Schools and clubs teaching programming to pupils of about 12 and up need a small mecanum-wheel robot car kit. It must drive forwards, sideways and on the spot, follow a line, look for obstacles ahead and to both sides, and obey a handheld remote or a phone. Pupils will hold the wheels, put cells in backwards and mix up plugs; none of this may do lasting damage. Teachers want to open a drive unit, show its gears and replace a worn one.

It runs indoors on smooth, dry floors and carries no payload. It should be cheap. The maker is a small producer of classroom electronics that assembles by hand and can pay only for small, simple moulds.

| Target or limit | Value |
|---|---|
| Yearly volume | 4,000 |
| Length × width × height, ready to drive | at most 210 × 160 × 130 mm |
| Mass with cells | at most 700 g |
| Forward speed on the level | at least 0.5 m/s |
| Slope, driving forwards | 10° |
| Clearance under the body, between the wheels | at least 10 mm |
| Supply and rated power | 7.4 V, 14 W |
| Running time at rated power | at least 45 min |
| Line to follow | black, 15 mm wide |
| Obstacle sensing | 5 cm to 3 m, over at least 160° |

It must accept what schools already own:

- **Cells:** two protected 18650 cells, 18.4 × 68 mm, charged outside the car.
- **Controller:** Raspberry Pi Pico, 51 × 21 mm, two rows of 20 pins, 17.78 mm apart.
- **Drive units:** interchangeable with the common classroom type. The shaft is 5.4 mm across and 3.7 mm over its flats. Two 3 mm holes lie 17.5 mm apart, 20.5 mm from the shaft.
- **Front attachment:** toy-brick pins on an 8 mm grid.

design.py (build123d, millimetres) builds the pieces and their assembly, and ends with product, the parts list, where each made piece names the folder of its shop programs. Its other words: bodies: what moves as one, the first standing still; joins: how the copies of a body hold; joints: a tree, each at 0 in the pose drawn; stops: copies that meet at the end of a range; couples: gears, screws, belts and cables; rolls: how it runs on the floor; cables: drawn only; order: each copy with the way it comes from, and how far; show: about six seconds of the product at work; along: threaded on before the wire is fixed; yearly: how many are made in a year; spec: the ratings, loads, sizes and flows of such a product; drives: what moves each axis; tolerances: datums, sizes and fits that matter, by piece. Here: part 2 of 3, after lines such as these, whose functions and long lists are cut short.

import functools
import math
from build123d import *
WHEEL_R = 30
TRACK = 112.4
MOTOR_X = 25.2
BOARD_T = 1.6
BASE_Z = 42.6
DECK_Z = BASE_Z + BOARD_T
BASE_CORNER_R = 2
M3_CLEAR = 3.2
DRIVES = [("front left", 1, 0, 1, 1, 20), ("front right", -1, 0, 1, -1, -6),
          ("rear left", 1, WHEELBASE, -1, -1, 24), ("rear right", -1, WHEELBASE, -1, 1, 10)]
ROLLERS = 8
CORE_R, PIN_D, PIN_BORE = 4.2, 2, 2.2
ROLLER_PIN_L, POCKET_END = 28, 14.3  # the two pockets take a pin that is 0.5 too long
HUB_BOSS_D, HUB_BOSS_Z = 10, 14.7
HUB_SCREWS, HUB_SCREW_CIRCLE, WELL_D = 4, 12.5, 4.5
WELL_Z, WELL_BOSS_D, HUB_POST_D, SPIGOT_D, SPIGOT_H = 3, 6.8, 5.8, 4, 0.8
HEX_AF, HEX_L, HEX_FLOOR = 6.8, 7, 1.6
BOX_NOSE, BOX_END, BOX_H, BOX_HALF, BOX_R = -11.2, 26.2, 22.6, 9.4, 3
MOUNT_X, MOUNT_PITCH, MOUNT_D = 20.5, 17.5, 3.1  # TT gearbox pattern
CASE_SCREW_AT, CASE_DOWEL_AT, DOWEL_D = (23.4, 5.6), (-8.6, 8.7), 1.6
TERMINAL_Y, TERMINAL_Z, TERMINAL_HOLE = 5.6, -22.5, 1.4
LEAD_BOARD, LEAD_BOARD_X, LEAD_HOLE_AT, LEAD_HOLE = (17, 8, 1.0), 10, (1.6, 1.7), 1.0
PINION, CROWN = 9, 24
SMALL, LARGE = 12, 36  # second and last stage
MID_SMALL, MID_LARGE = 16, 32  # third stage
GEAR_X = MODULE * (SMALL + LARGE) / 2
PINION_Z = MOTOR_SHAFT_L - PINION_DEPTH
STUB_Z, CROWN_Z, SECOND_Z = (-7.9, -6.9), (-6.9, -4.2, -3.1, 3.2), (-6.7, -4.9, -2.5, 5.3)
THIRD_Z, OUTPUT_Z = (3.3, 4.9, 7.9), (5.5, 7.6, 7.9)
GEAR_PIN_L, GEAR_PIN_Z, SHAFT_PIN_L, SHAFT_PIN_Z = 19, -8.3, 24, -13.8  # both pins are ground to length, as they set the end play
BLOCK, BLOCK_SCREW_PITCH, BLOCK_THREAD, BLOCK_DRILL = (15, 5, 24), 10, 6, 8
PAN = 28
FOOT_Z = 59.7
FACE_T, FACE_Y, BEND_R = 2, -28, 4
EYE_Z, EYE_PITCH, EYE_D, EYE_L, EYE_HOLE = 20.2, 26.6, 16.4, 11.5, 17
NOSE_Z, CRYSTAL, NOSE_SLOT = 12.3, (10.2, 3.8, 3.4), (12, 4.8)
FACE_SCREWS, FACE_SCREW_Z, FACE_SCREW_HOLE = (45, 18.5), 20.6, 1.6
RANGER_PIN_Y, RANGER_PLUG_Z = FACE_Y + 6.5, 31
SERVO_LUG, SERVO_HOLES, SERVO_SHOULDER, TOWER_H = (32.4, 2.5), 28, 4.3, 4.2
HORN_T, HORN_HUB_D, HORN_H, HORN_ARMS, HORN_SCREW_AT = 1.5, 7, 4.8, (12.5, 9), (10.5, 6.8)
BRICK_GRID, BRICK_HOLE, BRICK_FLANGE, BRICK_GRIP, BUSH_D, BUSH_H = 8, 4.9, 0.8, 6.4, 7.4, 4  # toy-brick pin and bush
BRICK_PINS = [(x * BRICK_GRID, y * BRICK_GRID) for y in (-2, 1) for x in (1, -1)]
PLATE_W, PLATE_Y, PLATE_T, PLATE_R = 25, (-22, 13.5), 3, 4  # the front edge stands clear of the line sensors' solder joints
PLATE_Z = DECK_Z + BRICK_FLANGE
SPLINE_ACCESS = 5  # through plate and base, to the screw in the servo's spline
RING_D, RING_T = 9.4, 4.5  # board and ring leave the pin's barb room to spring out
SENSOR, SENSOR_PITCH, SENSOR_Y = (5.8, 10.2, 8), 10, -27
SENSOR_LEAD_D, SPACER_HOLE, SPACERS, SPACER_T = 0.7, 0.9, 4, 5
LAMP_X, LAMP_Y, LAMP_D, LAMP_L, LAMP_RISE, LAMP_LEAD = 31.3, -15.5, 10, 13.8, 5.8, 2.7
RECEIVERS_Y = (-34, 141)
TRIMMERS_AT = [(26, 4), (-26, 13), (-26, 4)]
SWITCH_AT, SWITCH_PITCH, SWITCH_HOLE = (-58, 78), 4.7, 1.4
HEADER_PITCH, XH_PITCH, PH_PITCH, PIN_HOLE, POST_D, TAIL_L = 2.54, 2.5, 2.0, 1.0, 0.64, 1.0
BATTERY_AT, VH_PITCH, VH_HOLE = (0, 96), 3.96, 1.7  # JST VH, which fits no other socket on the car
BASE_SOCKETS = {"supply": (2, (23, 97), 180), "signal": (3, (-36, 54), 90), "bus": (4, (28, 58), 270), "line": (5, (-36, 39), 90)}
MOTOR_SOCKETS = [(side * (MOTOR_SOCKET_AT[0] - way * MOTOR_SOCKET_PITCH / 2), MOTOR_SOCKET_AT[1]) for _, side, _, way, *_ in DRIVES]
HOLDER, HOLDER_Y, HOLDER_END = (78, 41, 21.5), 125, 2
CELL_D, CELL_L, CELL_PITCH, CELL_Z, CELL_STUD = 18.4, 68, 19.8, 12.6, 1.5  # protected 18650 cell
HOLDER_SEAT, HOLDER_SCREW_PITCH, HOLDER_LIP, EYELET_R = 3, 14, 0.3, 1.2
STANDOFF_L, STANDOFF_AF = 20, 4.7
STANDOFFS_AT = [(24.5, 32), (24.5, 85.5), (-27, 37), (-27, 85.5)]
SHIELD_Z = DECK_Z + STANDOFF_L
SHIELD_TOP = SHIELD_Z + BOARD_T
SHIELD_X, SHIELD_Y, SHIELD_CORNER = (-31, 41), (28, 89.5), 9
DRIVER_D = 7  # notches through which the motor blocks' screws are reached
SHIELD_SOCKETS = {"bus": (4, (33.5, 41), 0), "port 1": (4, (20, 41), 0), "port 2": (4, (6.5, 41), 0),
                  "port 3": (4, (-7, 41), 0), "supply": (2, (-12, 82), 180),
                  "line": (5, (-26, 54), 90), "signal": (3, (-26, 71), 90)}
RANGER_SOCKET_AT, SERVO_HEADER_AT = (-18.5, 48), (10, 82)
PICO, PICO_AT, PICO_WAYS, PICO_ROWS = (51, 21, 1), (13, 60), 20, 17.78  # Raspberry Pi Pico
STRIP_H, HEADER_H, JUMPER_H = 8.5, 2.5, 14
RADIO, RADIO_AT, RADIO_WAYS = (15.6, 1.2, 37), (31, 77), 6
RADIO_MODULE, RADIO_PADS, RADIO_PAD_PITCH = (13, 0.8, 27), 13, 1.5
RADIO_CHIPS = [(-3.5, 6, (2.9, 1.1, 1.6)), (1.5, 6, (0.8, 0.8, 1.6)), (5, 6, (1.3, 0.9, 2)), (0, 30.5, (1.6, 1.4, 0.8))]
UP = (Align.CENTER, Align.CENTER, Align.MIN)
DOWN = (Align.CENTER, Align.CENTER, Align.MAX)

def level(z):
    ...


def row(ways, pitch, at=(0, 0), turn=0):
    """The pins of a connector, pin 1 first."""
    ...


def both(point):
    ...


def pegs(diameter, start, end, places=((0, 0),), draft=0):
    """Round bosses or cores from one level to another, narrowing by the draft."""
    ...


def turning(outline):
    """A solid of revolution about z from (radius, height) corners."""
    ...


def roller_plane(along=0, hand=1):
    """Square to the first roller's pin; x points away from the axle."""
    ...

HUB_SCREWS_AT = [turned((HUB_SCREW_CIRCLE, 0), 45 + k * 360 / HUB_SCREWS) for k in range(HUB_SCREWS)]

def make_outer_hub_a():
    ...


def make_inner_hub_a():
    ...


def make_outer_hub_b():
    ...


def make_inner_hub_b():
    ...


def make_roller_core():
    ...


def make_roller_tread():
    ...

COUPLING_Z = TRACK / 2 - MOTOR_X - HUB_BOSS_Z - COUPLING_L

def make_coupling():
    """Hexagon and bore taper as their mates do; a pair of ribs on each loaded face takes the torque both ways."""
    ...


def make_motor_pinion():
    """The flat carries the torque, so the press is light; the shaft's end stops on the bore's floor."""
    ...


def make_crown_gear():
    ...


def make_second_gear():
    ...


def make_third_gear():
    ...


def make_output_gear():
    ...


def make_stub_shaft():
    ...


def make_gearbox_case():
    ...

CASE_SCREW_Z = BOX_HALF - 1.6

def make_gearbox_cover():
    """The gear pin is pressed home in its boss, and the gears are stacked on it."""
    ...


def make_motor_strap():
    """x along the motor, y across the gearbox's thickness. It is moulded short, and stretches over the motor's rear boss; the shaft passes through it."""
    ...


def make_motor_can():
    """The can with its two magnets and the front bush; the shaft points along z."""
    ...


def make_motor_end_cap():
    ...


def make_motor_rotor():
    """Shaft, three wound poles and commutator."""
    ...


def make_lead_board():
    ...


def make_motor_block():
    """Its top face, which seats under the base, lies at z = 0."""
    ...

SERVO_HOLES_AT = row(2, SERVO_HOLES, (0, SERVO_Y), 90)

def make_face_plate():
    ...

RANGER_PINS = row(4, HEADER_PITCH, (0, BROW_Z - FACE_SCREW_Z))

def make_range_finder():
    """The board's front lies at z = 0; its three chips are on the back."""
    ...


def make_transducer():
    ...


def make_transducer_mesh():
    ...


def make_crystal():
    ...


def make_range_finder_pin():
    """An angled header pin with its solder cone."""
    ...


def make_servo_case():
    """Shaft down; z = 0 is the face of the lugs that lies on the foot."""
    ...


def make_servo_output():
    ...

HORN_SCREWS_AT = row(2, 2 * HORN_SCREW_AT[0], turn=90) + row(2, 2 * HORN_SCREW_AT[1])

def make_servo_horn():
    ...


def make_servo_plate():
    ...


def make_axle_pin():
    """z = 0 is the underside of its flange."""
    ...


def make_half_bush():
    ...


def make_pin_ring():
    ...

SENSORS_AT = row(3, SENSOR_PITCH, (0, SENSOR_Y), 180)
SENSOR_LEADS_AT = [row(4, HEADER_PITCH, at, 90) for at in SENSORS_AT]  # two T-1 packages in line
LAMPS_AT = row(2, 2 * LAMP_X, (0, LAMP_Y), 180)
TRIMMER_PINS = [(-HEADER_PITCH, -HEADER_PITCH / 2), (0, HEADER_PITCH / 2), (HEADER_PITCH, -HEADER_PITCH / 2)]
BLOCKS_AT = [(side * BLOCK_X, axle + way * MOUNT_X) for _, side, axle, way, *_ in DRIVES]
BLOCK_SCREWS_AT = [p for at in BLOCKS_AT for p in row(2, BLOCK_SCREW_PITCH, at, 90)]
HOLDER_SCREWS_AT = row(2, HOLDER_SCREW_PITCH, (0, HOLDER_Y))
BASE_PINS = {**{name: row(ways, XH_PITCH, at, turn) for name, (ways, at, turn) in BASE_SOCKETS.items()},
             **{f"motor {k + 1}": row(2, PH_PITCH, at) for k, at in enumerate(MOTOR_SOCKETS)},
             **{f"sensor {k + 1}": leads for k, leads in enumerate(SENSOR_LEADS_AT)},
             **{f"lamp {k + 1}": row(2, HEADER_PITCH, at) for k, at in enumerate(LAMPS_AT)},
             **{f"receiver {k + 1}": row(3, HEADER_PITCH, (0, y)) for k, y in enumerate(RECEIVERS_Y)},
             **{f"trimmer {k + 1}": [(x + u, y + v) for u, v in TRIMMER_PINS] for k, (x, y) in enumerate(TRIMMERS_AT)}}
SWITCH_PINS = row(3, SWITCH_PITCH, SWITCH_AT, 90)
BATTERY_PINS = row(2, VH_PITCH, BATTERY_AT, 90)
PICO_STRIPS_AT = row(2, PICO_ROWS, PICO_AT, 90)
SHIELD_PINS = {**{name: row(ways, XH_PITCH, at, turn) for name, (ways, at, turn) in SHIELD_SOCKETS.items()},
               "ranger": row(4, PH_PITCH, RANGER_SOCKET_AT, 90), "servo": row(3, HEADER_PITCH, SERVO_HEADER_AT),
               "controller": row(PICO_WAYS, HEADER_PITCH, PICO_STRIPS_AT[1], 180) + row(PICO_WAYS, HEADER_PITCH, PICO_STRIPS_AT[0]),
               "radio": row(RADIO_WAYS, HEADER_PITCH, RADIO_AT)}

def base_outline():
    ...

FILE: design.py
def make_base_board():
    with BuildPart() as board:
        extrude(base_outline(), amount=BOARD_T)
        for diameter, places in ((M3_CLEAR, BLOCK_SCREWS_AT + STANDOFFS_AT + HOLDER_SCREWS_AT), (BRICK_HOLE, BRICK_PINS), (SPLINE_ACCESS, [(0, 0)]),
                                 (PIN_HOLE, sum(BASE_PINS.values(), [])), (SWITCH_HOLE, SWITCH_PINS), (VH_HOLE, BATTERY_PINS)):
            add(pegs(diameter, 0, BOARD_T, places), mode=Mode.SUBTRACT)
    return board.part


def shield_outline():
    (x0, x1), (y0, y1) = SHIELD_X, SHIELD_Y
    with BuildSketch() as sketch:
        Polygon((x0, y0), (x1, y0), (x1, y1 - SHIELD_CORNER), (x1 - SHIELD_CORNER, y1), (x0, y1), align=None)
        fillet(sketch.vertices(), BASE_CORNER_R)
        with Locations(*BLOCK_SCREWS_AT):
            Circle(DRIVER_D / 2, mode=Mode.SUBTRACT)
    return sketch.sketch


def make_shield():
    with BuildPart() as board:
        extrude(shield_outline(), amount=BOARD_T)
        add(pegs(M3_CLEAR, 0, BOARD_T, STANDOFFS_AT), mode=Mode.SUBTRACT)
        add(pegs(PIN_HOLE, 0, BOARD_T, sum(SHIELD_PINS.values(), [])), mode=Mode.SUBTRACT)
    return board.part


def tails(places, diameter=POST_D):
    """Solder tails through a board whose top is z = 0, as clipped after soldering."""
    return pegs(diameter, 0, -BOARD_T - TAIL_L, places)


def make_sensor_spacer():
    with BuildPart() as spacer:
        with BuildSketch():
            RectangleRounded(2 * SENSOR_PITCH + SENSOR[0], SENSOR[1], 0.5)
            with Locations(*[(x, y - SENSOR_Y) for leads in SENSOR_LEADS_AT for x, y in leads]):
                Circle(SPACER_HOLE / 2, mode=Mode.SUBTRACT)
        extrude(amount=SPACER_T)
    return spacer.part


def make_line_sensor():
    """A 3 mm emitter and a 3 mm phototransistor, each in its own well of the holder."""
    with BuildPart() as sensor:
        Box(*SENSOR, align=DOWN)
        add(pegs(3.2, -SENSOR[2], -SENSOR[2] + 2, both((0, HEADER_PITCH))), mode=Mode.SUBTRACT)
        with Locations(*[(0, y, -SENSOR[2] + 2) for y in (HEADER_PITCH, -HEADER_PITCH)]):
            Sphere(1.5)
    return sensor.part


def make_sensor_lead():
    return pegs(SENSOR_LEAD_D, 0, SPACERS * SPACER_T + BOARD_T + TAIL_L)


def make_headlight():
    """It lies on the board and shines along -y."""
    r = LAMP_D / 2
    with BuildPart() as lamp:
        with BuildSketch(level(LAMP_RISE)):
            with BuildLine():
                Polyline((r, -LAMP_LEAD - LAMP_L + r), (r, -LAMP_LEAD - 1.8), (r + 0.5, -LAMP_LEAD - 1.8), (r + 0.5, -LAMP_LEAD), (0, -LAMP_LEAD), (0, -LAMP_LEAD - LAMP_L))
                RadiusArc((0, -LAMP_LEAD - LAMP_L), (r, -LAMP_LEAD - LAMP_L + r), -r)
            make_face()
        revolve(axis=Axis((0, 0, LAMP_RISE), (0, 1, 0)))
        add(pegs(0.8, LAMP_RISE + 0.4, -BOARD_T - TAIL_L, row(2, HEADER_PITCH)))
        add(pegs(1.5, 0.4, 0, row(2, HEADER_PITCH)))
        with Locations(*[(x, 0, LAMP_RISE) for x, _ in row(2, HEADER_PITCH)]):
            Box(0.5, LAMP_LEAD, 0.5, align=(Align.CENTER, Align.MAX, Align.CENTER))
    return lamp.part


def make_infrared_receiver():
    """It looks along -y."""
    with BuildPart() as receiver:
        with Locations((0, -0.6, 1.6)):
            Box(6, 3.4, 7, align=UP)
        with Locations((0, -2.2, 5.8)):
            Sphere(2.3)
        add(pegs(1.2, 0, 1.6, row(3, HEADER_PITCH)))
        add(tails(row(3, HEADER_PITCH)))
    return receiver.part


def make_trimmer():
    with BuildPart() as trimmer:
        Box(7, 7, 4.6, align=UP)
        add(pegs(3.2, 4.6, 4.9))
        with Locations((0, 0, 4.1)):
            Box(2.6, 0.6, 1, align=UP, mode=Mode.SUBTRACT)
        add(tails(TRIMMER_PINS))
    return trimmer.part


SWITCH_BODY, SWITCH_TRAVEL = (6.7, 12.7, 6.4), 2.2


def make_power_switch():
    with BuildPart() as switch:
        Box(*SWITCH_BODY, align=UP)
        with Locations((0, 0, 3)):
            Box(5.1, 7 + SWITCH_TRAVEL, 2.6, align=UP, mode=Mode.SUBTRACT)
            Box(3.1, 4 + SWITCH_TRAVEL, 5, align=UP, mode=Mode.SUBTRACT)
        add(tails(row(3, SWITCH_PITCH, turn=90), SWITCH_HOLE - 0.3))
    return switch.part


def make_switch_slider():
    with BuildPart() as slider:
        with Locations((0, 0, 3.05)):
            Box(5, 7, 2.5, align=UP)
            Box(3, 3.6, 7, align=UP)
    return slider.part


SOCKET_FLOOR = 2
SOCKET_H, PLUG_H = {XH_PITCH: 7, PH_PITCH: 6}, {XH_PITCH: 9.8, PH_PITCH: 8}  # JST XH and PH, empty and mated


def socket(ways, pitch):
    """A shrouded header with two key slots in its front wall."""
    length, width, height = (ways + 1) * pitch - 0.1, 2.3 * pitch, SOCKET_H[pitch]
    with BuildPart() as part:
        Box(length, width, height, align=UP)
        with Locations((0, 0, SOCKET_FLOOR)):
            Box(length - 1.5, width - 1.5, height, align=UP, mode=Mode.SUBTRACT)
        with Locations(*[(x, -width / 2, SOCKET_FLOOR + 1) for x, _ in row(2, (ways - 1) * pitch)]):
            Box(1, 2, height, align=UP, mode=Mode.SUBTRACT)
        add(pegs(POST_D, -BOARD_T - TAIL_L, height - 0.8, row(ways, pitch)))
    return part.part


def plug(ways, pitch):
    length, width, height = (ways + 1) * pitch - 1.7, 2.3 * pitch - 1.6, PLUG_H[pitch]
    with BuildPart() as part:
        with Locations((0, 0, SOCKET_FLOOR)):
            Box(length, width, height - SOCKET_FLOOR, align=UP)
        with Locations((0, 0, height)):
            Box(length + 1.6, width + 0.8, 0.9, align=DOWN)
        with Locations(*[(x, -width / 2, SOCKET_FLOOR + 1.5) for x, _ in row(2, (ways - 1) * pitch)]):
            Box(0.8, 1.4, height - SOCKET_FLOOR - 2, align=UP)
        add(pegs(POST_D - 0.03, SOCKET_FLOOR, SOCKET_H[pitch], row(ways, pitch)), mode=Mode.SUBTRACT)
    return part.part


def make_socket_2():
    return socket(2, XH_PITCH)


def make_socket_3():
    return socket(3, XH_PITCH)


def make_socket_4():
    return socket(4, XH_PITCH)


def make_socket_5():
    return socket(5, XH_PITCH)


def make_motor_socket():
    return socket(2, PH_PITCH)


def make_ranger_socket():
    return socket(4, PH_PITCH)


def make_plug_2():
    return plug(2, XH_PITCH)


def make_plug_3():
    return plug(3, XH_PITCH)


def make_plug_4():
    return plug(4, XH_PITCH)


def make_plug_5():
    return plug(5, XH_PITCH)


def make_motor_plug():
    return plug(2, PH_PITCH)


def make_ranger_plug():
    return plug(4, PH_PITCH)


VH_BASE, VH_WALL, VH_POST, VH_POST_H, VH_TOP = (7.9, 6.8, 3.2), (5.5, 1.7, 9.4), 1.14, 10.9, 16.5  # JST VH
VH_BACK = 2  # from the posts to the latch wall


def make_battery_socket():
    """Two posts in front of a latch wall, which lets the plug on one way round only."""
    with BuildPart() as part:
        with Locations((0, VH_BACK)):
            Box(*VH_BASE, align=(Align.CENTER, Align.MAX, Align.MIN))
            Box(*VH_WALL, align=(Align.CENTER, Align.MIN, Align.MIN))
        add(pegs(VH_POST, -BOARD_T - TAIL_L, VH_POST_H, row(2, VH_PITCH)))
    return part.part


def make_battery_plug():
    length, width, floor = VH_BASE
    with BuildPart() as part:
        with Locations((0, VH_BACK - 0.1, floor)):
            Box(length, width - 0.1, VH_TOP - floor, align=(Align.CENTER, Align.MAX, Align.MIN))
        with Locations((0, VH_BACK - 0.1, VH_WALL[2] + 1)):
            Box(4, VH_WALL[1] + 1, 1.5, align=(Align.CENTER, Align.MIN, Align.MIN))
        with Locations((0, VH_BACK + VH_WALL[1] + 0.1, floor + 2)):  # the latch, drawn without its hook
            Box(4, 1.2, VH_TOP - floor - 3, align=(Align.CENTER, Align.MIN, Align.MIN))
        add(pegs(VH_POST - 0.03, floor, VH_POST_H + 1, row(2, VH_PITCH)), mode=Mode.SUBTRACT)
    return part.part


def pin_strip(ways):
    """The body of a pin header, notched between its ways."""
    with BuildPart() as part:
        with BuildSketch():
            Rectangle(ways * HEADER_PITCH, HEADER_PITCH)
            with Locations(*[p for x, _ in row(ways - 1, HEADER_PITCH) for p in both((x, HEADER_PITCH / 2))]):
                Rectangle(0.5, 0.5, rotation=45, mode=Mode.SUBTRACT)
        extrude(amount=HEADER_H)
    return part.part


def jumper(ways):
    """A crimp housing for 2.54 mm pins, with the windows of its latches."""
    with BuildPart() as part:
        Box(ways * HEADER_PITCH + 0.2, HEADER_PITCH, JUMPER_H, align=UP)
        add(pegs(POST_D - 0.07, 0, 6.5, row(ways, HEADER_PITCH)), mode=Mode.SUBTRACT)
        with Locations(*[(x, -HEADER_PITCH / 2, 3) for x, _ in row(ways, HEADER_PITCH)]):
            Box(1.5, 1, 2, align=UP, mode=Mode.SUBTRACT)
        with Locations(*[(x, -HEADER_PITCH / 2, 0) for x, _ in row(ways - 1, HEADER_PITCH)]):
            Box(0.25, 0.6, JUMPER_H, align=UP, mode=Mode.SUBTRACT)
    return part.part


def strip(ways):
    """A female header."""
    with BuildPart() as part:
        Box(ways * HEADER_PITCH + 0.3, HEADER_PITCH, STRIP_H, align=UP)
        add(pegs(POST_D - 0.03, STRIP_H, 2, row(ways, HEADER_PITCH)), mode=Mode.SUBTRACT)
        add(tails(row(ways, HEADER_PITCH)))
    return part.part


def make_header_3():
    """The servo's plug has plus in the middle, and takes no harm the wrong way round."""
    with BuildPart() as part:
        add(pin_strip(3))
        add(pegs(POST_D, -BOARD_T - TAIL_L, HEADER_H + 6, row(3, HEADER_PITCH)))
    return part.part


def make_jumper_3():
    return jumper(3)


def make_jumper_4():
    return jumper(4)


def make_controller_socket():
    return strip(PICO_WAYS)


def make_controller():
    """The module's board with processor, flash, boot button and the USB socket at +x."""
    with BuildPart() as pico:
        Box(*PICO, align=UP)
        for x, y, size in ((-1, 0, (7, 7, 0.9)), (8, 3, (3, 2, 0.6)), (13.5, 3.5, (4.2, 3.2, 2.4)), (PICO[0] / 2 - 1.6, 0, (5.6, 7.6, 2.6))):
            with Locations((x, y, PICO[2])):
                Box(*size, align=UP)
        with Locations((PICO[0] / 2, 0, PICO[2] + 1.3)):
            Box(6, 6.9, 1.8, mode=Mode.SUBTRACT)
    return pico.part


def make_controller_header():
    with BuildPart() as part:
        add(pin_strip(PICO_WAYS))
        add(pegs(POST_D, 0, -6, row(PICO_WAYS, HEADER_PITCH)))
    return part.part


def make_controller_joints():
    """The soldered tips of one row of pins."""
    with BuildPart() as part:
        Box((PICO_WAYS - 1) * HEADER_PITCH, 0.3, 0.05, align=UP)
        with Locations(*row(PICO_WAYS, HEADER_PITCH)):
            Cone(0.95, 0.35, 2.2, align=UP)
    return part.part


def make_radio():
    """The carrier board with its header, which is soldered to the shield; the antenna is uppermost."""
    width, thick, height = RADIO
    with BuildPart() as radio:
        add(pin_strip(RADIO_WAYS))
        add(tails(row(RADIO_WAYS, HEADER_PITCH)))
        with Locations((0, 0, HEADER_H)):
            Box(width, thick, height, align=UP)
        with Locations((0, -thick / 2, HEADER_H + height - 0.5)):
            Box(*RADIO_MODULE, align=(Align.CENTER, Align.MAX, Align.MAX))
        with BuildSketch(Plane.XZ.offset(thick / 2)):  # the module's half holes
            with Locations((0, HEADER_H + 19.5)):
                with GridLocations(RADIO_MODULE[0], RADIO_PAD_PITCH, 2, RADIO_PADS):
                    Circle(0.4)
        extrude(amount=RADIO_MODULE[1], mode=Mode.SUBTRACT)
        for x, z, size in RADIO_CHIPS:
            with Locations((x, -thick / 2, HEADER_H + z)):
                Box(*size, align=(Align.CENTER, Align.MAX, Align.CENTER))
    return radio.part


def make_radio_can():
    with BuildPart() as can:
        with Locations((0, -RADIO[1] / 2 - 0.8, HEADER_H + 10.5)):
            Box(11.6, 1.4, 18.5, align=(Align.CENTER, Align.MAX, Align.MIN))
        fillet(can.edges().group_by(Axis.Y)[0], 0.4)
    return can.part


def make_standoff():
    with BuildPart() as standoff:
        with BuildSketch():
            RegularPolygon(STANDOFF_AF / 2, 6, major_radius=False)
        extrude(amount=STANDOFF_L)
        add(pegs(3, 0, 7), mode=Mode.SUBTRACT)
        add(pegs(3, STANDOFF_L, STANDOFF_L - 7), mode=Mode.SUBTRACT)
    return standoff.part


CELL_ROOM = HOLDER[0] - 2 * HOLDER_END
EYELET = [(0, 0.4 - HOLDER_END), (EYELET_R, 0.4 - HOLDER_END), (EYELET_R, 0)]


def make_cell_holder():
    length, width, height = HOLDER
    cells = row(2, CELL_PITCH, turn=90)
    with BuildPart() as holder:
        Box(*HOLDER, align=UP)
        fillet(holder.edges().filter_by(Axis.Z), 1)
        for y, z, run in ((0, 15.3, CELL_ROOM), (0, 12.2, 46)):
            with Locations((0, y, z)):
                Box(run, width + 1, height, align=UP, mode=Mode.SUBTRACT)
        with BuildSketch(Plane.YZ):
            with Locations(*[(y, CELL_Z) for _, y in cells]):
                Circle(CELL_D / 2 + 0.01)
                Rectangle(CELL_D - 2 * HOLDER_LIP, height, align=(Align.CENTER, Align.MIN))
        extrude(amount=CELL_ROOM / 2, both=True, mode=Mode.SUBTRACT)
        with Locations(*[(0, y, 0) for _, y in both((0, RECEIVERS_Y[1] - HOLDER_Y))]):  # channels under the floor; the rear one clears the receiver's solder tails
            Box(length - 6, 3, 1.5, align=UP, mode=Mode.SUBTRACT)
        for end in (1, -1):
            with Locations(*[(end * length / 2, y, 2) for _, y in cells]):
                Box(1, 8, height, align=UP, mode=Mode.SUBTRACT)
            with Locations(*[Location((end * length / 2, y, height - 4), (0, 90, 0)) for _, y in cells]):
                Cylinder(1.2, 2.4, mode=Mode.SUBTRACT)
        with Locations(*[Location((0, y, CELL_Z), (0, 90, 0)) for _, y in cells]):
            Cylinder(EYELET_R - 0.02, length, mode=Mode.SUBTRACT)
        with Locations(*row(2, HOLDER_SCREW_PITCH)):
            add(turning([(0, 0), (M3_CLEAR / 2, 0), (M3_CLEAR / 2, HOLDER_SEAT - 1.76), (3.36, HOLDER_SEAT), (3.36, CELL_Z), (0, CELL_Z)]), mode=Mode.SUBTRACT)
    return holder.part


def make_holder_spring():
    """A conical coil spring on its eyelet, 10 long when free, as pressed by the cell."""
    length = CELL_ROOM - CELL_L - CELL_STUD  # its coils are drawn as one cone
    return turning([*EYELET, (5, 0), (3, length), (2.2, length), (4.1, 0.4), (0, 0.4)])


def make_holder_stud():
    return turning([*EYELET, (4, 0), (4, 0.4), (2.6, 0.4), (2, CELL_STUD), (0, CELL_STUD)])


def make_cell():
    r = CELL_D / 2
    return turning([(0, 0), (r - 0.4, 0), (r, 0.5), (r, CELL_L - 1.7), (r - 0.4, CELL_L - 1.2), (3.3, CELL_L - 1.2), (3.3, CELL_L), (0, CELL_L)])


# ================================================================ fasteners
def screw(d, length, head, height, pointed=False):
    """A cross-recessed screw; its head stands on z = 0."""
    tip = [(0.2, -length), (d / 2, -length + 0.8 * d)] if pointed else [(0.38 * d, -length), (d / 2, -length + 0.12 * d)]
    with BuildPart() as part:
        add(turning([(0, -length), *tip, (d / 2, 0), (head / 2, 0), (head / 2, 0.55 * height), (0.33 * head, height), (0, height)]))
        with Locations((0, 0, 0.4 * height)):
            with PolarLocations(0, 2, angular_range=180):
                Box(0.5 * head, 0.13 * head, height, align=UP, mode=Mode.SUBTRACT)
    return part.part


def nut(d, flats, height):
    with BuildPart() as part:
        with BuildSketch():
            RegularPolygon(flats / 2, 6, major_radius=False)
            Circle(d / 2, mode=Mode.SUBTRACT)
        extrude(amount=height)
    return part.part


def dowel(length):
    r = PIN_D / 2
    return turning([(0, 0), (r - 0.2, 0), (r, 0.2), (r, length - 0.2), (r - 0.2, length), (0, length)])


def make_roller_pin():
    return dowel(ROLLER_PIN_L)


def make_gear_pin():
    return dowel(GEAR_PIN_L)


def make_shaft_pin():
    return dowel(SHAFT_PIN_L)


def make_hub_screw():
    return screw(2.2, 8, 4.2, 1.8, True)


def make_wheel_screw():
    return screw(2.2, 13, 4.2, 1.8, True)


def make_case_screw():
    return screw(1.7, 13, 3.2, 1.4, True)


def make_spline_screw():
    return screw(1.7, 6, 3.2, 1.4, True)


def make_motor_bolt():
    return screw(3, 30, 5.6, 2.4)


def make_board_screw():
    return screw(3, 6, 6, 1)


def make_servo_screw():
    return screw(2, 8, 4, 1.6)


def make_face_screw():
    return screw(1.4, 6, 2.5, 0.5)


def make_holder_screw():
    with BuildPart() as part:
        add(turning([(0, -10), (1.2, -10), (1.5, -9.7), (1.5, -1.86), (3.36, 0), (0, 0)]))
        with BuildSketch():
            RegularPolygon(1, 6, major_radius=False)
        extrude(amount=-1.1, mode=Mode.SUBTRACT)
    return part.part


def make_lock_nut():
    with BuildPart() as part:
        add(nut(3, 5.5, 2.4))
        add(turning([(1.5, 2.4), (2.6, 2.4), (2.2, 4), (1.5, 4)]))
    return part.part


def make_servo_nut():
    return nut(2, 4, 1.6)


def make_face_nut():
    return nut(1.4, 3, 1.2)


# ================================================================ places
FLIP = Rot(180, 0, 0)
BOXES = [Plane((side * MOTOR_X, axle, WHEEL_R), x_dir=(0, way, 0), z_dir=(side, 0, 0)).location for _, side, axle, way, *_ in DRIVES]
MOTORS = [box * Plane((BOX_END, 0, 0), x_dir=(0, 0, -1), z_dir=(-1, 0, 0)).location for box in BOXES]
LEAD_BOARDS = [motor * Plane((LEAD_BOARD_X, 0, TERMINAL_Z), x_dir=(0, -1, 0), z_dir=(1, 0, 0)).location for motor in MOTORS]
SHAFT_ANGLES = [drive[5] for drive in DRIVES]
THIRD_ANGLES = [180 / SMALL - a * LARGE / SMALL for a in SHAFT_ANGLES]
SECOND_ANGLES = [180 / MID_SMALL - a * MID_LARGE / MID_SMALL for a in THIRD_ANGLES]
CROWN_ANGLES = [180 / SMALL - a * LARGE / SMALL for a in SECOND_ANGLES]
ROTOR_ANGLES = [(180 / CROWN - a) * CROWN / PINION for a in CROWN_ANGLES]
SHAFTS = [box * Rot(0, 0, a) for box, a in zip(BOXES, SHAFT_ANGLES)]
ROTORS = [motor * Rot(0, 0, a) for motor, a in zip(MOTORS, ROTOR_ANGLES)]
WHEELS = [shaft * Pos(0, 0, TRACK / 2 - MOTOR_X) for shaft in SHAFTS]
WHEELS_A, WHEELS_B = ([wheel for wheel, drive in zip(WHEELS, DRIVES) if drive[4] == hand] for hand in (1, -1))
ROLLER_PLACES = [wheel * Rot(0, 0, k * 360 / ROLLERS) * roller_plane(hand=drive[4]).location for wheel, drive in zip(WHEELS, DRIVES) for k in range(ROLLERS)]
HEAD = Pos(0, 0, FOOT_Z) * Rot(0, 0, PAN)
RANGER_AT = HEAD * Plane((0, FACE_Y + FACE_T, FACE_SCREW_Z), x_dir=(1, 0, 0), z_dir=(0, -1, 0)).location
EYES = [RANGER_AT * Pos(x, EYE_Z - FACE_SCREW_Z) for x, _ in row(2, EYE_PITCH)]
FACE_BOLTS = [RANGER_AT * place for place in GridLocations(*FACE_SCREWS, 2, 2).local_locations]
RANGER_PLUG = HEAD * Pos(0, RANGER_PIN_Y - 0.05, RANGER_PLUG_Z)
CELLS = [Pos(0, HOLDER_Y, DECK_Z + CELL_Z) * Rot(0, 0, turn) * Pos(0, -CELL_PITCH / 2) * Rot(0, 90, 0) for turn in (0, 180)]
SENSOR_Z = BASE_Z - SPACERS * SPACER_T
ON_BASE = {name: Pos(*at, DECK_Z) * Rot(0, 0, turn) for name, (_, at, turn) in BASE_SOCKETS.items()}
ON_SHIELD = {name: Pos(*at, SHIELD_TOP) * Rot(0, 0, turn) for name, (_, at, turn) in SHIELD_SOCKETS.items()}
ON_SHIELD.update(ranger=Pos(*RANGER_SOCKET_AT, SHIELD_TOP) * Rot(0, 0, 90), servo=Pos(*SERVO_HEADER_AT, SHIELD_TOP))
LEAD_ENDS = {name: [ON_BASE[name], ON_SHIELD[name]] for name in BASE_SOCKETS}
BATTERY_PLUG = Pos(*BATTERY_AT, DECK_Z) * Rot(0, 0, 90)
MOTOR_PLUGS = [Pos(*at, DECK_Z) for at in MOTOR_SOCKETS]
PICO_Z = SHIELD_TOP + STRIP_H + HEADER_H

if __name__ == "__main__":
    def copies(piece, places):
        return [place * piece for place in places]

    assembly = Compound(children=[
        Pos(0, 0, BASE_Z) * make_base_board(),  # Base board-1
        *copies(make_outer_hub_a(), WHEELS_A),  # Outer hub A
        *copies(make_outer_hub_b(), WHEELS_B),  # Outer hub B
        *copies(make_inner_hub_a(), [wheel * FLIP for wheel in WHEELS_A]),  # Inner hub A
        *copies(make_inner_hub_b(), [wheel * FLIP for wheel in WHEELS_B]),  # Inner hub B
        *copies(make_roller_pin(), [place * Pos(0, 0, -POCKET_END) for place in ROLLER_PLACES]),  # Roller pin
        *copies(make_roller_core(), ROLLER_PLACES),  # Roller core
        *copies(make_roller_tread(), ROLLER_PLACES),  # Roller tread
        *copies(make_hub_screw(), [wheel * FLIP * Pos(*at, WELL_Z) for wheel in WHEELS for at in HUB_SCREWS_AT]),  # Hub screw
        *copies(make_coupling(), [shaft * Pos(0, 0, COUPLING_Z) for shaft in SHAFTS]),  # Coupling
        *copies(make_wheel_screw(), [wheel * Pos(0, 0, HEX_L + HEX_FLOOR - HUB_BOSS_Z) for wheel in WHEELS]),  # Wheel screw
        *copies(make_gearbox_case(), [box * FLIP for box in BOXES]),  # Gearbox case
        *copies(make_gearbox_cover(), BOXES),  # Gearbox cover
        *copies(make_case_screw(), [box * Pos(*at, CASE_SCREW_Z) for box in BOXES for at in both(CASE_SCREW_AT)]),  # Case screw
        *copies(make_gear_pin(), [box * Pos(GEAR_X, 0, GEAR_PIN_Z) for box in BOXES]),  # Gear pin
        *copies(make_shaft_pin(), [shaft * Pos(0, 0, SHAFT_PIN_Z) for shaft in SHAFTS]),  # Shaft pin
        *copies(make_output_gear(), SHAFTS),  # Output gear
        *copies(make_stub_shaft(), [shaft * FLIP for shaft in SHAFTS]),  # Stub shaft
        *copies(make_third_gear(), [box * Pos(GEAR_X, 0) * Rot(0, 0, a) for box, a in zip(BOXES, THIRD_ANGLES)]),  # Third gear
        *copies(make_second_gear(), [box * Rot(0, 0, a) for box, a in zip(BOXES, SECOND_ANGLES)]),  # Second gear
        *copies(make_crown_gear(), [box * Pos(GEAR_X, 0) * Rot(0, 0, a) for box, a in zip(BOXES, CROWN_ANGLES)]),  # Crown gear
        *copies(make_motor_pinion(), [rotor * Pos(0, 0, PINION_Z) for rotor in ROTORS]),  # Motor pinion
        *copies(make_motor_can(), MOTORS),  # Motor can
        *copies(make_motor_end_cap(), MOTORS),  # Motor end cap
        *copies(make_motor_rotor(), ROTORS),  # Motor rotor
        *copies(make_motor_strap(), [box * Rot(90, 0, 0) for box in BOXES]),  # Motor strap
        *copies(make_lead_board(), LEAD_BOARDS),  # Lead board
        *copies(make_motor_block(), [Pos(*at, BASE_Z) * Rot(0, 0, 90) for at in BLOCKS_AT]),  # Motor block
        *copies(make_motor_bolt(), [box * Pos(*at, BOX_HALF) for box in BOXES for at in both((MOUNT_X, MOUNT_PITCH / 2))]),  # Motor bolt
        *copies(make_lock_nut(), [box * FLIP * Pos(*at, BOX_HALF + BLOCK[1]) for box in BOXES for at in both((MOUNT_X, MOUNT_PITCH / 2))]),  # Lock nut
        *copies(make_lock_nut(), [Pos(*at, BASE_Z) * FLIP for at in HOLDER_SCREWS_AT]),  # Lock nut
        *copies(make_board_screw(), [Pos(*at, DECK_Z) for at in BLOCK_SCREWS_AT]),  # Board screw
        *copies(make_board_screw(), [Pos(*at, BASE_Z) * FLIP for at in STANDOFFS_AT]),  # Board screw
        *copies(make_board_screw(), [Pos(*at, SHIELD_TOP) for at in STANDOFFS_AT]),  # Board screw
        *copies(make_sensor_spacer(), [Pos(0, SENSOR_Y, SENSOR_Z + k * SPACER_T) for k in range(SPACERS)]),  # Sensor spacer
        *copies(make_line_sensor(), [Pos(*at, SENSOR_Z) for at in SENSORS_AT]),  # Line sensor
        *copies(make_sensor_lead(), [Pos(*at, SENSOR_Z) for leads in SENSOR_LEADS_AT for at in leads]),  # Sensor lead
        *copies(make_headlight(), [Pos(*at, DECK_Z) for at in LAMPS_AT]),  # Headlight
        *copies(make_infrared_receiver(), [Pos(0, RECEIVERS_Y[0], DECK_Z), Pos(0, RECEIVERS_Y[1], BASE_Z) * FLIP]),  # Infrared receiver
        *copies(make_trimmer(), [Pos(*at, DECK_Z) for at in TRIMMERS_AT]),  # Trimmer
        Pos(*SWITCH_AT, DECK_Z) * make_power_switch(),  # Power switch-1
        Pos(*SWITCH_AT, DECK_Z) * Pos(0, SWITCH_TRAVEL / 2) * make_switch_slider(),  # Switch slider-1
        BATTERY_PLUG * make_battery_socket(),  # Battery socket-1
        BATTERY_PLUG * make_battery_plug(),  # Battery plug-1
        *copies(make_socket_2(), LEAD_ENDS["supply"]),  # Socket 2
        *copies(make_plug_2(), LEAD_ENDS["supply"]),  # Plug 2
        *copies(make_socket_3(), LEAD_ENDS["signal"]),  # Socket 3
        *copies(make_plug_3(), LEAD_ENDS["signal"]),  # Plug 3
        *copies(make_socket_4(), [*LEAD_ENDS["bus"], *[ON_SHIELD[f"port {n}"] for n in (1, 2, 3)]]),  # Socket 4
        *copies(make_plug_4(), LEAD_ENDS["bus"]),  # Plug 4
        *copies(make_socket_5(), LEAD_ENDS["line"]),  # Socket 5
        *copies(make_plug_5(), LEAD_ENDS["line"]),  # Plug 5
        *copies(make_motor_socket(), MOTOR_PLUGS),  # Motor socket
        *copies(make_motor_plug(), MOTOR_PLUGS),  # Motor plug
        *copies(make_standoff(), [Pos(*at, DECK_Z) for at in STANDOFFS_AT]),  # Standoff
        Pos(0, 0, SHIELD_Z) * make_shield(),  # Shield-1
        ON_SHIELD["ranger"] * make_ranger_socket(),  # Ranger socket-1
        ON_SHIELD["ranger"] * make_ranger_plug(),  # Ranger plug-1
        ON_SHIELD["servo"] * make_header_3(),  # Header 3-1
        ON_SHIELD["servo"] * Pos(0, 0, HEADER_H) * make_jumper_3(),  # Jumper 3-1
        RANGER_PLUG * make_jumper_4(),  # Jumper 4-1
        *copies(make_controller_socket(), [Pos(*at, SHIELD_TOP) for at in PICO_STRIPS_AT]),  # Controller socket
        Pos(*PICO_AT, PICO_Z) * make_controller(),  # Controller-1
        *copies(make_controller_header(), [Pos(*at, PICO_Z - HEADER_H) for at in PICO_STRIPS_AT]),  # Controller header
        *copies(make_controller_joints(), [Pos(*at, PICO_Z + PICO[2]) for at in PICO_STRIPS_AT]),  # Controller joints
        Pos(*RADIO_AT, SHIELD_TOP) * make_radio(),  # Radio-1
        Pos(*RADIO_AT, SHIELD_TOP) * make_radio_can(),  # Radio can-1
        Pos(0, HOLDER_Y, DECK_Z) * make_cell_holder(),  # Cell holder-1
        *copies(make_holder_spring(), [cell * Pos(0, 0, -CELL_ROOM / 2) for cell in CELLS]),  # Holder spring
        *copies(make_holder_stud(), [cell * FLIP * Pos(0, 0, -CELL_ROOM / 2) for cell in CELLS]),  # Holder stud
        *copies(make_holder_screw(), [Pos(*at, DECK_Z + HOLDER_SEAT) for at in HOLDER_SCREWS_AT]),  # Holder screw
        *copies(make_cell(), [cell * Pos(0, 0, CELL_ROOM / 2 - CELL_STUD - CELL_L) for cell in CELLS]),  # Cell
        *copies(make_axle_pin(), [Pos(*at, DECK_Z) for at in BRICK_PINS]),  # Axle pin
        *copies(make_pin_ring(), [Pos(*at, BASE_Z - RING_T) for at in BRICK_PINS]),  # Pin ring
        *copies(make_half_bush(), [Pos(*at, PLATE_Z + PLATE_T) for at in BRICK_PINS]),  # Half bush
        Pos(0, 0, PLATE_Z) * make_servo_plate(),  # Servo plate-1
        Pos(0, 0, PLATE_Z + PLATE_T) * make_servo_horn(),  # Servo horn-1
        Pos(0, 0, PLATE_Z + PLATE_T) * FLIP * make_spline_screw(),  # Spline screw-1
        Pos(0, 0, FOOT_Z + FACE_T) * make_servo_output(),  # Servo output-1
        HEAD * Pos(0, 0, FACE_T) * make_servo_case(),  # Servo case-1
        HEAD * make_face_plate(),  # Face plate-1
        *copies(make_servo_screw(), [HEAD * Pos(*at, FACE_T + SERVO_LUG[1]) for at in SERVO_HOLES_AT]),  # Servo screw
        *copies(make_servo_nut(), [HEAD * Pos(*at) * FLIP for at in SERVO_HOLES_AT]),  # Servo nut
        RANGER_AT * make_range_finder(),  # Range finder-1
        *copies(make_transducer(), EYES),  # Transducer

        *copies(make_transducer_mesh(), EYES),  # Transducer mesh
        RANGER_AT * Pos(0, NOSE_Z - FACE_SCREW_Z) * make_crystal(),  # Crystal-1
        *copies(make_range_finder_pin(), [RANGER_AT * Pos(*at) for at in RANGER_PINS]),  # Range finder pin
        *copies(make_face_screw(), [place * Pos(0, 0, FACE_T) for place in FACE_BOLTS]),  # Face screw
        *copies(make_face_nut(), [place * Pos(0, 0, -BOARD_T) * FLIP for place in FACE_BOLTS]),  # Face nut
        *copies(make_face_screw(), [Pos(*at, PLATE_Z) * FLIP for at in HORN_SCREWS_AT]),  # Face screw
        *copies(make_face_nut(), [Pos(*at, PLATE_Z + PLATE_T + HORN_T) for at in HORN_SCREWS_AT]),  # Face nut
    ])


# ================================================================ product
def named(piece, *numbers):
    return [f"{piece}-{n}" for n in numbers]


def of_drive(piece, drive, count=1):
    """The copies of a piece that belong to one wheel drive."""
    return named(piece, *range(drive * count + 1, (drive + 1) * count + 1))


def spot(place, *point):
    return [round(v, 3) for v in (place * Pos(*point)).position]


def heading(place, *way):
    return [round(b - a, 5) for a, b in zip(place.position, (place * Pos(*way)).position)]


def made(folder, material, finish, **more):
    return {"folder": folder, "material": material, "finish": finish, **more}


def unit(name, finish, grams, **more):
    return {"bought": name, "finish": finish, "grams": grams, **more}


def thread(male, d, pitch, start, end, at=(0, 0)):
    return {"male": male, "d": d, "pitch": pitch, "from": [*at, start], "to": [*at, end]}


GREEN, YELLOW, WHITE, BLACK = "#96ec4a plastic", "#e3cf45 plastic", "#f1f1ee plastic", "#16171a plastic"
MOTOR = "size 130 brushed DC motor 3-6 V 9600 rpm 1.2 A stalled, D-cut shaft"
SERVO_NAME = "9 g micro servo 4.8-6 V 0.18 N m with potentiometer"
RANGER_NAME = "SR01 ultrasonic range finder 5 V 15 mA"
SENSOR_NAME = "reflective sensor: TSAL4400 infrared emitter and SFH309 phototransistor in a twin 3 mm holder"
PICO_NAME = "Raspberry Pi Pico with headers 5 V"
RADIO_NAME = "Bluetooth serial module 5 V 40 mA"
HOLDER_NAME = "holder for two 18650 cells in series, with leads"
SWITCH_NAME = "SS-12D10 slide switch 3 A"

PIECES = {
    "Base board": made("base_board", "FR4", "#121316 plastic"),
    "Shield": made("shield", "FR4", "#121316 plastic"),
    "Lead board": made("lead_board", "FR4", "#121316 plastic"),
    "Outer hub A": made("outer_hub_a", "ABS", GREEN),
    "Outer hub B": made("outer_hub_b", "ABS", GREEN),
    "Inner hub A": made("inner_hub_a", "ABS", GREEN),
    "Inner hub B": made("inner_hub_b", "ABS", GREEN),
    "Roller core": made("roller_core", "PA6", WHITE),
    "Roller tread": made("roller_tread", "TPE", "black rubber"),
    "Coupling": made("coupling", "PA6", WHITE),
    "Gearbox case": made("gearbox_case", "ABS", YELLOW),
    "Gearbox cover": made("gearbox_cover", "ABS", YELLOW),
    "Motor pinion": made("motor_pinion", "acetal (POM)", WHITE),
    "Crown gear": made("crown_gear", "PA6", WHITE),
    "Second gear": made("second_gear", "acetal (POM)", WHITE),
    "Third gear": made("third_gear", "PA6", WHITE),
    "Output gear": made("output_gear", "acetal (POM)", WHITE),
    "Stub shaft": made("stub_shaft", "acetal (POM)", WHITE),
    "Motor strap": made("motor_strap", "TPU", "clear", flexible=True),
    "Motor block": made("motor_block", "aluminium 6061-T6", "#18181b anodised aluminium",
                        threads=[thread(False, 3, 0.5, 0, -BLOCK_THREAD, at) for at in row(2, BLOCK_SCREW_PITCH)]),
    "Face plate": made("face_plate", "acrylic", "#0b0c10 plastic"),
    "Servo plate": made("servo_plate", "acrylic", "#0b0c10 plastic"),
    "Sensor spacer": made("sensor_spacer", "acrylic", "clear"),
    "Pin ring": made("pin_ring", "acrylic", "clear"),
    "Roller pin": {"bought": f"ISO2338 {PIN_D}x{ROLLER_PIN_L}"},
    "Gear pin": unit(f"hardened gear shaft {PIN_D} h6 x {GEAR_PIN_L}, ground to length within 0.05", "steel", 0.5, material="bearing steel 100Cr6"),
    "Shaft pin": unit(f"hardened gear shaft {PIN_D} h6 x {SHAFT_PIN_L}, ground to length within 0.05", "steel", 0.6, material="bearing steel 100Cr6"),
    "Hub screw": {"bought": "TAPPING 2.2x8"},
    "Wheel screw": {"bought": "TAPPING 2.2x13"},
    "Case screw": {"bought": "TAPPING 1.7x13"},
    "Spline screw": {"bought": "TAPPING 1.7x6"},
    "Motor bolt": {"bought": "ISO7045 M3x30"},
    "Servo screw": {"bought": "ISO7045 M2x8"},
    "Holder screw": {"bought": "ISO10642 M3x10"},
    "Lock nut": {"bought": "ISO10511 M3"},
    "Servo nut": {"bought": "ISO4032 M2"},  # locked, like the face nuts, by a drop of varnish that is safe on acrylic
    "Board screw": unit("M3 x 6 wafer-head screw, cross recess, with locking patch", "nickel steel", 0.5, material="steel", threads=[thread(True, 3, 0.5, 0, -6)]),
    "Face screw": unit("M1.4 x 6 low pan-head screw, cross recess", "nickel steel", 0.1, material="steel", threads=[thread(True, 1.4, 0.3, 0, -6)]),
    "Face nut": unit("DIN 934 M1.4 nut", "nickel steel", 0.06, material="steel", threads=[thread(False, 1.4, 0.3, 0, 1.2)]),
    "Standoff": unit("hexagon spacer M3 x 20, tapped at both ends", "brass", 2.4, material="brass",
                     threads=[thread(False, 3, 0.5, 0, 7), thread(False, 3, 0.5, STANDOFF_L, STANDOFF_L - 7)]),
    "Motor can": unit(MOTOR, "zinc steel", 10, material="steel"),
    "Motor end cap": unit(MOTOR, WHITE, 1.5),
    "Motor rotor": unit(MOTOR, "steel", 6, material="steel"),
    "Servo case": unit(SERVO_NAME, BLACK, 8.5),
    "Servo output": unit(SERVO_NAME, WHITE, 0.5, material="acetal (POM)"),
    "Servo horn": unit("cross horn, 4.8 mm 20-tooth spline, 1.5 mm holes", WHITE, 0.4, material="PA6"),
    "Range finder": unit(RANGER_NAME, "#14507e paint", 4),
    "Transducer": unit(RANGER_NAME, "aluminium", 1.9),
    "Transducer mesh": unit(RANGER_NAME, "#4b4f56 paint", 0.05),
    "Crystal": unit(RANGER_NAME, "nickel steel", 0.5),
    "Range finder pin": unit(RANGER_NAME, "nickel steel", 0.05),
    "Line sensor": unit(SENSOR_NAME, BLACK, 0.5),
    "Sensor lead": unit(SENSOR_NAME, "nickel steel", 0.08),
    "Headlight": unit("10 mm diffused colour-cycling LED 3 V 20 mA", "#eef0fa plastic", 1.2),
    "Infrared receiver": unit("38 kHz infrared receiver 3.3 V", BLACK, 0.4),
    "Trimmer": unit("3362P trimmer 10k", "#1c62c4 plastic", 0.5),
    "Power switch": unit(SWITCH_NAME, "nickel steel", 1.5),
    "Switch slider": unit(SWITCH_NAME, BLACK, 0.3),
    **{f"Socket {n}": unit(f"JST XH socket, {n} ways, 3 A", WHITE, 0.15 * n) for n in (2, 3, 4, 5)},
    **{f"Plug {n}": unit(f"JST XH plug, {n} ways, 3 A", WHITE, 0.15 * n) for n in (2, 3, 4, 5)},
    "Motor socket": unit("JST PH socket, 2 ways, 2 A", WHITE, 0.2),
    "Motor plug": unit("JST PH plug, 2 ways, 2 A", WHITE, 0.2),
    "Ranger socket": unit("JST PH socket, 4 ways, 2 A", WHITE, 0.3),
    "Ranger plug": unit("JST PH plug, 4 ways, 2 A", WHITE, 0.3),
    "Battery socket": unit("JST VH socket, 2 ways, 10 A", WHITE, 0.6),
    "Battery plug": unit("JST VH plug, 2 ways, 10 A", WHITE, 0.9),
    "Header 3": unit("2.54 mm pin header, 3 ways", YELLOW, 0.2),
    **{f"Jumper {n}": unit(f"2.54 mm crimp plug, {n} ways", BLACK, 0.15 * n) for n in (3, 4)},
    "Controller socket": unit("2.54 mm female header, 20 ways", YELLOW, 1.6),
    "Controller": unit(PICO_NAME, "#1d7a3c paint", 3),
    "Controller header": unit(PICO_NAME, YELLOW, 1.3),
    "Controller joints": unit(PICO_NAME, "nickel steel", 0.3),
    "Radio": unit(RADIO_NAME, "#1b9a9c paint", 2.8),
    "Radio can": unit(RADIO_NAME, "nickel steel", 0.7),
    "Cell holder": unit(HOLDER_NAME, BLACK, 15, material="PP"),
    "Holder spring": unit(HOLDER_NAME, "nickel steel", 0.5),
    "Holder stud": unit(HOLDER_NAME, "nickel steel", 0.3),
    "Cell": unit("18650 lithium-ion cell 3.7 V 2.2 Ah, protected", "#3d9be8 plastic", 45),
    "Axle pin": unit("toy-brick axle pin 43093, friction ridges, slotted snap end", "#1747b5 plastic", 0.25, material="PA6", flexible=True),  # only its two slotted legs spring
    "Half bush": unit("toy-brick half bush 4265c", "#ecd52c plastic", 0.1, material="ABS"),
}

ACROSS, DOWNWARD, UPWARD = [1, 0, 0], [0, 0, -1], [0, 0, 1]
HUB_NAMES = ["A-1", "B-1", "B-2", "A-2"]
bodies, joins, joints, couples, drives, wheels, motor_groups, wheel_groups = {"frame": []}, [], [], [], [], [], [], []


def put(copies, way=None, travel=30, **more):
    return {"put": copies, **({"from": way, "travel": travel} if way else {}), **more}


for i, (name, side, axle, way, *_) in enumerate(DRIVES):
    one = lambda piece: f"{piece}-{i + 1}"
    out, inward, along = [side, 0, 0], [-side, 0, 0], [0, way, 0]
    outer, inner = f"Outer hub {HUB_NAMES[i]}", f"Inner hub {HUB_NAMES[i]}"
    wheel, third, second, crown, rotor = (f"{name} {part}" for part in ("wheel", "third gear", "second gear", "crown gear", "rotor"))
    bodies.update({wheel: [outer, inner, *of_drive("Roller pin", i, ROLLERS), *of_drive("Hub screw", i, HUB_SCREWS),
                           *map(one, ("Coupling", "Wheel screw", "Output gear", "Stub shaft", "Shaft pin"))],
                   third: [one("Third gear")], second: [one("Second gear")], crown: [one("Crown gear")], rotor: [one("Motor rotor"), one("Motor pinion")]})
    joints += [{"name": body, "type": "hinge", "on": "frame", "moves": body, "at": spot(BOXES[i], x, 0, z), "axis": axis}
               for body, x, z, axis in ((wheel, 0, 0, ACROSS), (third, GEAR_X, THIRD_Z[1], ACROSS), (second, 0, 0, ACROSS),
                                        (crown, GEAR_X, CROWN_Z[1], ACROSS), (rotor, BOX_END, 0, along))]
    couples += [{"follows": third, "drive": wheel, "ratio": -LARGE / SMALL, "between": [one("Third gear"), one("Output gear")]},
                {"follows": second, "drive": third, "ratio": -MID_LARGE / MID_SMALL, "between": [one("Second gear"), one("Third gear")]},
                {"follows": crown, "drive": second, "ratio": -LARGE / SMALL, "between": [one("Crown gear"), one("Second gear")]},
                {"follows": rotor, "drive": crown, "ratio": side * CROWN / PINION, "between": [one("Motor pinion"), one("Crown gear")]}]
    drives.append({"joint": wheel, "by": [one("Motor can"), one("Motor rotor")], "rated": 0.03, "peak": 0.08, "speed": 1200, "brake": False})
    # The rotor's flat drives the pinion. The two steel pins carry no torque, and each is shut in by two blind bores.
    joins += [[one("Motor pinion"), one("Motor rotor"), "press"], [one("Shaft pin"), one("Output gear"), "press"], [one("Shaft pin"), one("Stub shaft"), "press"],
              [one("Gear pin"), one("Gearbox cover"), "press"],
              [one("Motor strap"), one("Gearbox case"), "snap"], [one("Motor strap"), one("Gearbox cover"), "snap"], [one("Lead board"), one("Motor end cap"), "solder"],
              [one("Motor socket"), "Base board-1", "solder"], [one("Motor plug"), one("Motor socket"), "press"]]  # the plug holds by its contacts and ribs
    wheels.append([wheel, *of_drive("Roller tread", i, ROLLERS)])
    roller_steps = []
    for k in range(ROLLERS):
        n, roller = i * ROLLERS + k + 1, f"{name} roller {k + 1}"
        pin = heading(ROLLER_PLACES[n - 1], 0, 0, 1)
        bodies[roller] = [f"Roller core-{n}", f"Roller tread-{n}"]
        joints.append({"name": roller, "type": "hinge", "on": wheel, "moves": roller, "at": spot(ROLLER_PLACES[n - 1], 0, 0, 0), "axis": pin})
        joins.append([f"Roller tread-{n}", f"Roller core-{n}", "overmould"])
        roller_steps += [put([f"Roller pin-{n}"], pin), put([f"@{roller}"], pin, 40)]
        wheel_groups.append({"group": roller, "steps": [put([f"Roller core-{n}"]), put([f"Roller tread-{n}"], pin)]})  # the tread is moulded on, not pushed on
    motor_groups += [
        {"group": f"{name} motor", "steps": [put([one("Motor can"), one("Motor end cap"), one("Motor rotor")]), put([one("Motor pinion")], [0, -way, 0], 10)]},
        {"group": f"{name} drive", "steps": [
            put([one("Gearbox cover")]), put([one("Gear pin")], inward), put([one("Output gear")], inward), put([one("Shaft pin")], inward), put([one("Third gear")], inward),
            put([f"@{name} motor"], inward), put([one("Crown gear")], inward), put([one("Second gear")], inward), put([one("Stub shaft")], inward),
            put([one("Gearbox case")], inward), put(of_drive("Case screw", i, 2), out), put([one("Motor strap")], along), put([one("Lead board")], inward, 10),
            put(of_drive("Motor bolt", i, 2), out, 35), put([one("Motor block")], inward, 15), put(of_drive("Lock nut", i, 2), inward, 10)]},
        put([f"@{name} drive"], DOWNWARD), put(of_drive("Board screw", i, 2), UPWARD, 10)]
    wheel_groups += [
        {"group": wheel, "steps": [put([inner]), *roller_steps, put([outer], out), put(of_drive("Hub screw", i, HUB_SCREWS), inward)]},
        put([one("Coupling")], out, 15), put([f"@{wheel}"], out), put([one("Wheel screw")], out, 40)]

FORWARD = heading(HEAD, 0, -1, 0)
BACKWARD = [-v for v in FORWARD]
RANGER_PARTS = ["Range finder-1", *named("Transducer", 1, 2), *named("Transducer mesh", 1, 2), "Crystal-1", *named("Range finder pin", 1, 2, 3, 4)]
CONTROLLER_PARTS = ["Controller-1", *named("Controller header", 1, 2), *named("Controller joints", 1, 2)]
LEAD_WAYS = [ways for ways, *_ in BASE_SOCKETS.values()]
BASE_TOP = [*named("Headlight", 1, 2), "Infrared receiver-1", *named("Trimmer", 1, 2, 3), "Battery socket-1", *[f"Socket {ways}-1" for ways in LEAD_WAYS]]
SHIELD_PARTS = [*[f"Socket {ways}-2" for ways in LEAD_WAYS], *named("Socket 4", 3, 4, 5), "Ranger socket-1", "Header 3-1", *named("Controller socket", 1, 2), "Radio-1"]
SENSOR_LEADS = named("Sensor lead", *range(1, 13))
bodies["head"] = ["Face plate-1", "Servo case-1", *named("Servo screw", 1, 2), *named("Servo nut", 1, 2), *RANGER_PARTS,
                  *named("Face screw", 1, 2, 3, 4), *named("Face nut", 1, 2, 3, 4), "Jumper 4-1"]
bodies["switch"] = ["Switch slider-1"]
joints += [{"name": "pan", "type": "hinge", "on": "frame", "moves": "head", "at": [0, 0, FOOT_Z - SERVO_SHOULDER], "axis": UPWARD, "range": [-90 - PAN, 90 - PAN]},
           {"name": "power", "type": "slide", "on": "frame", "moves": "switch", "at": [*SWITCH_AT, DECK_Z + 4], "axis": [0, 1, 0], "range": [-SWITCH_TRAVEL, 0],
            "holds_by": ["Switch slider-1", "Power switch-1"]}]  # by the switch's own detent
drives.append({"joint": "pan", "by": ["Servo output-1", "Servo case-1"], "rated": 0.06, "peak": 0.18, "speed": 500, "brake": False})
joins += [[copy, "Base board-1", "solder"] for copy in (*BASE_TOP, "Infrared receiver-2", "Power switch-1", *SENSOR_LEADS)]
joins += [[copy, "Shield-1", "solder"] for copy in SHIELD_PARTS]
joins += [[f"Plug {ways}-{n}", f"Socket {ways}-{n}", "press"] for ways in LEAD_WAYS for n in (1, 2)]
joins += [["Battery plug-1", "Battery socket-1", "press"], ["Ranger plug-1", "Ranger socket-1", "press"], ["Jumper 3-1", "Header 3-1", "press"]]
joins += [["Jumper 4-1", f"Range finder pin-{n}", "press"] for n in (1, 2, 3, 4)]  # then bonded with epoxy, so that it can't be refitted backwards
joins += [[f"Controller header-{n}", f"Controller socket-{n}", "press"] for n in (1, 2)]
joins.append(["Servo horn-1", "Servo output-1", "press"])  # a 20-tooth spline, drawn plain, carries the torque; the screw keeps the horn on
joins += [join for n in (1, 2, 3, 4) for join in ([f"Half bush-{n}", f"Axle pin-{n}", "press"], [f"Axle pin-{n}", "Base board-1", "press"], [f"Axle pin-{n}", f"Pin ring-{n}", "snap"])]
joins += [[f"{piece}-{n}", "Cell holder-1", how] for piece, how in (("Cell", "snap"), ("Holder spring", "press"), ("Holder stud", "press")) for n in (1, 2)]

order = [
    put(["Base board-1"]), put([*BASE_TOP, *named("Motor socket", 1, 2, 3, 4)], UPWARD, 10), put(["Power switch-1", "Switch slider-1"], UPWARD, 10),
    put(["Infrared receiver-2"], DOWNWARD, 10),
    {"group": "line sensors", "steps": [put(["Sensor spacer-1"]), *[put([f"Sensor spacer-{n}"], UPWARD, 10) for n in (2, 3, 4)],
                                        *[put([f"Line sensor-{k + 1}", *of_drive("Sensor lead", k, 4)], DOWNWARD) for k in range(3)]]},
    put(["@line sensors"], DOWNWARD, 10),
    put(named("Standoff", 1, 2, 3, 4), UPWARD, 10), put(named("Board screw", 9, 10, 11, 12), DOWNWARD, 10),
    put(["Cell holder-1", *named("Holder spring", 1, 2), *named("Holder stud", 1, 2)], UPWARD, 10), put(named("Holder screw", 1, 2), UPWARD), put(named("Lock nut", 9, 10), DOWNWARD, 10),
    *motor_groups, *wheel_groups,
    {"group": "pan base", "steps": [put(["Servo plate-1"]), put(["Servo horn-1"], UPWARD, 10),
                                    put(named("Face screw", 5, 6, 7, 8), DOWNWARD, 10), put(named("Face nut", 5, 6, 7, 8), UPWARD, 10),
                                    put(named("Axle pin", 1, 2, 3, 4), DOWNWARD, 12), put(named("Half bush", 1, 2, 3, 4), UPWARD, 10)]},
    {"group": "head", "steps": [
        put(["Face plate-1"]), put(RANGER_PARTS, BACKWARD, 15), put(named("Face screw", 1, 2, 3, 4), FORWARD, 10), put(named("Face nut", 1, 2, 3, 4), BACKWARD, 10),
        put(["Servo case-1", "Servo output-1"], path=[[0, 0, 13], [12 * v for v in BACKWARD], [0, 0, 40]]),
        put(named("Servo nut", 1, 2), DOWNWARD, 10), put(named("Servo screw", 1, 2), UPWARD, 12),
        put(["@pan base"], DOWNWARD, 10), put(["Spline screw-1"], DOWNWARD, 12)]},
    put(["@head"], UPWARD, 15), put(named("Pin ring", 1, 2, 3, 4), DOWNWARD, 10),
    put([f"Plug {ways}-1" for ways in LEAD_WAYS], UPWARD, 12),
    {"group": "shield", "steps": [put(["Shield-1"]), put([*SHIELD_PARTS, "Radio can-1"], UPWARD, 10)]},
    put(["@shield"], UPWARD, 10), put(named("Board screw", 13, 14, 15, 16), UPWARD, 10),
    put(CONTROLLER_PARTS, UPWARD, 10),
    put([*[f"Plug {ways}-2" for ways in LEAD_WAYS], "Ranger plug-1", "Jumper 3-1", "Jumper 4-1"], UPWARD, 12),
    put([*named("Motor plug", 1, 2, 3, 4), "Battery plug-1"], UPWARD, 25),
    put(named("Cell", 1, 2), UPWARD)]


def mouths(place, ways, pitch, height):
    return [spot(place, x, 0, height) for x, _ in row(ways, pitch)]


def loom(colours, d, start, way, end):
    """Wires side by side. start: body, pins, direction; way: body, middle, step from wire to wire; they go down into the end's plug."""
    wires = []
    for k, colour in enumerate(colours):
        stops = [(start[0], start[1][k]), *[(body, [p + (k - (len(colours) - 1) / 2) * s for p, s in zip(at, step)]) for body, at, step in way], ("frame", end[k])]
        points = [Vector(*at) for _, at in stops]
        bends = [((b - a).normalized() + (c - b).normalized()).normalized() for a, b, c in zip(points, points[1:], points[2:])]
        ways = [start[2], *[[round(v, 3) for v in bend] for bend in bends], DOWNWARD]
        wires.append({"d": d, "finish": f"{colour} plastic", "through": [[body, at, to] for (body, at), to in zip(stops, ways)]})
    return wires


def on_frame(*stops):
    return [("frame", at, step) for at, step in stops]


RED, DARK, AMBER, PALE, TEAL, BLUE, BROWN, ORANGE = "#d8262c", "#17171a", "#f0c414", "#e8eaf0", "#19b598", "#1d4fd0", "#5b2a1a", "#f06a1c"
XH_TOP, PH_TOP, JUMPER_TOP = PLUG_H[XH_PITCH], PLUG_H[PH_PITCH], HEADER_H + JUMPER_H
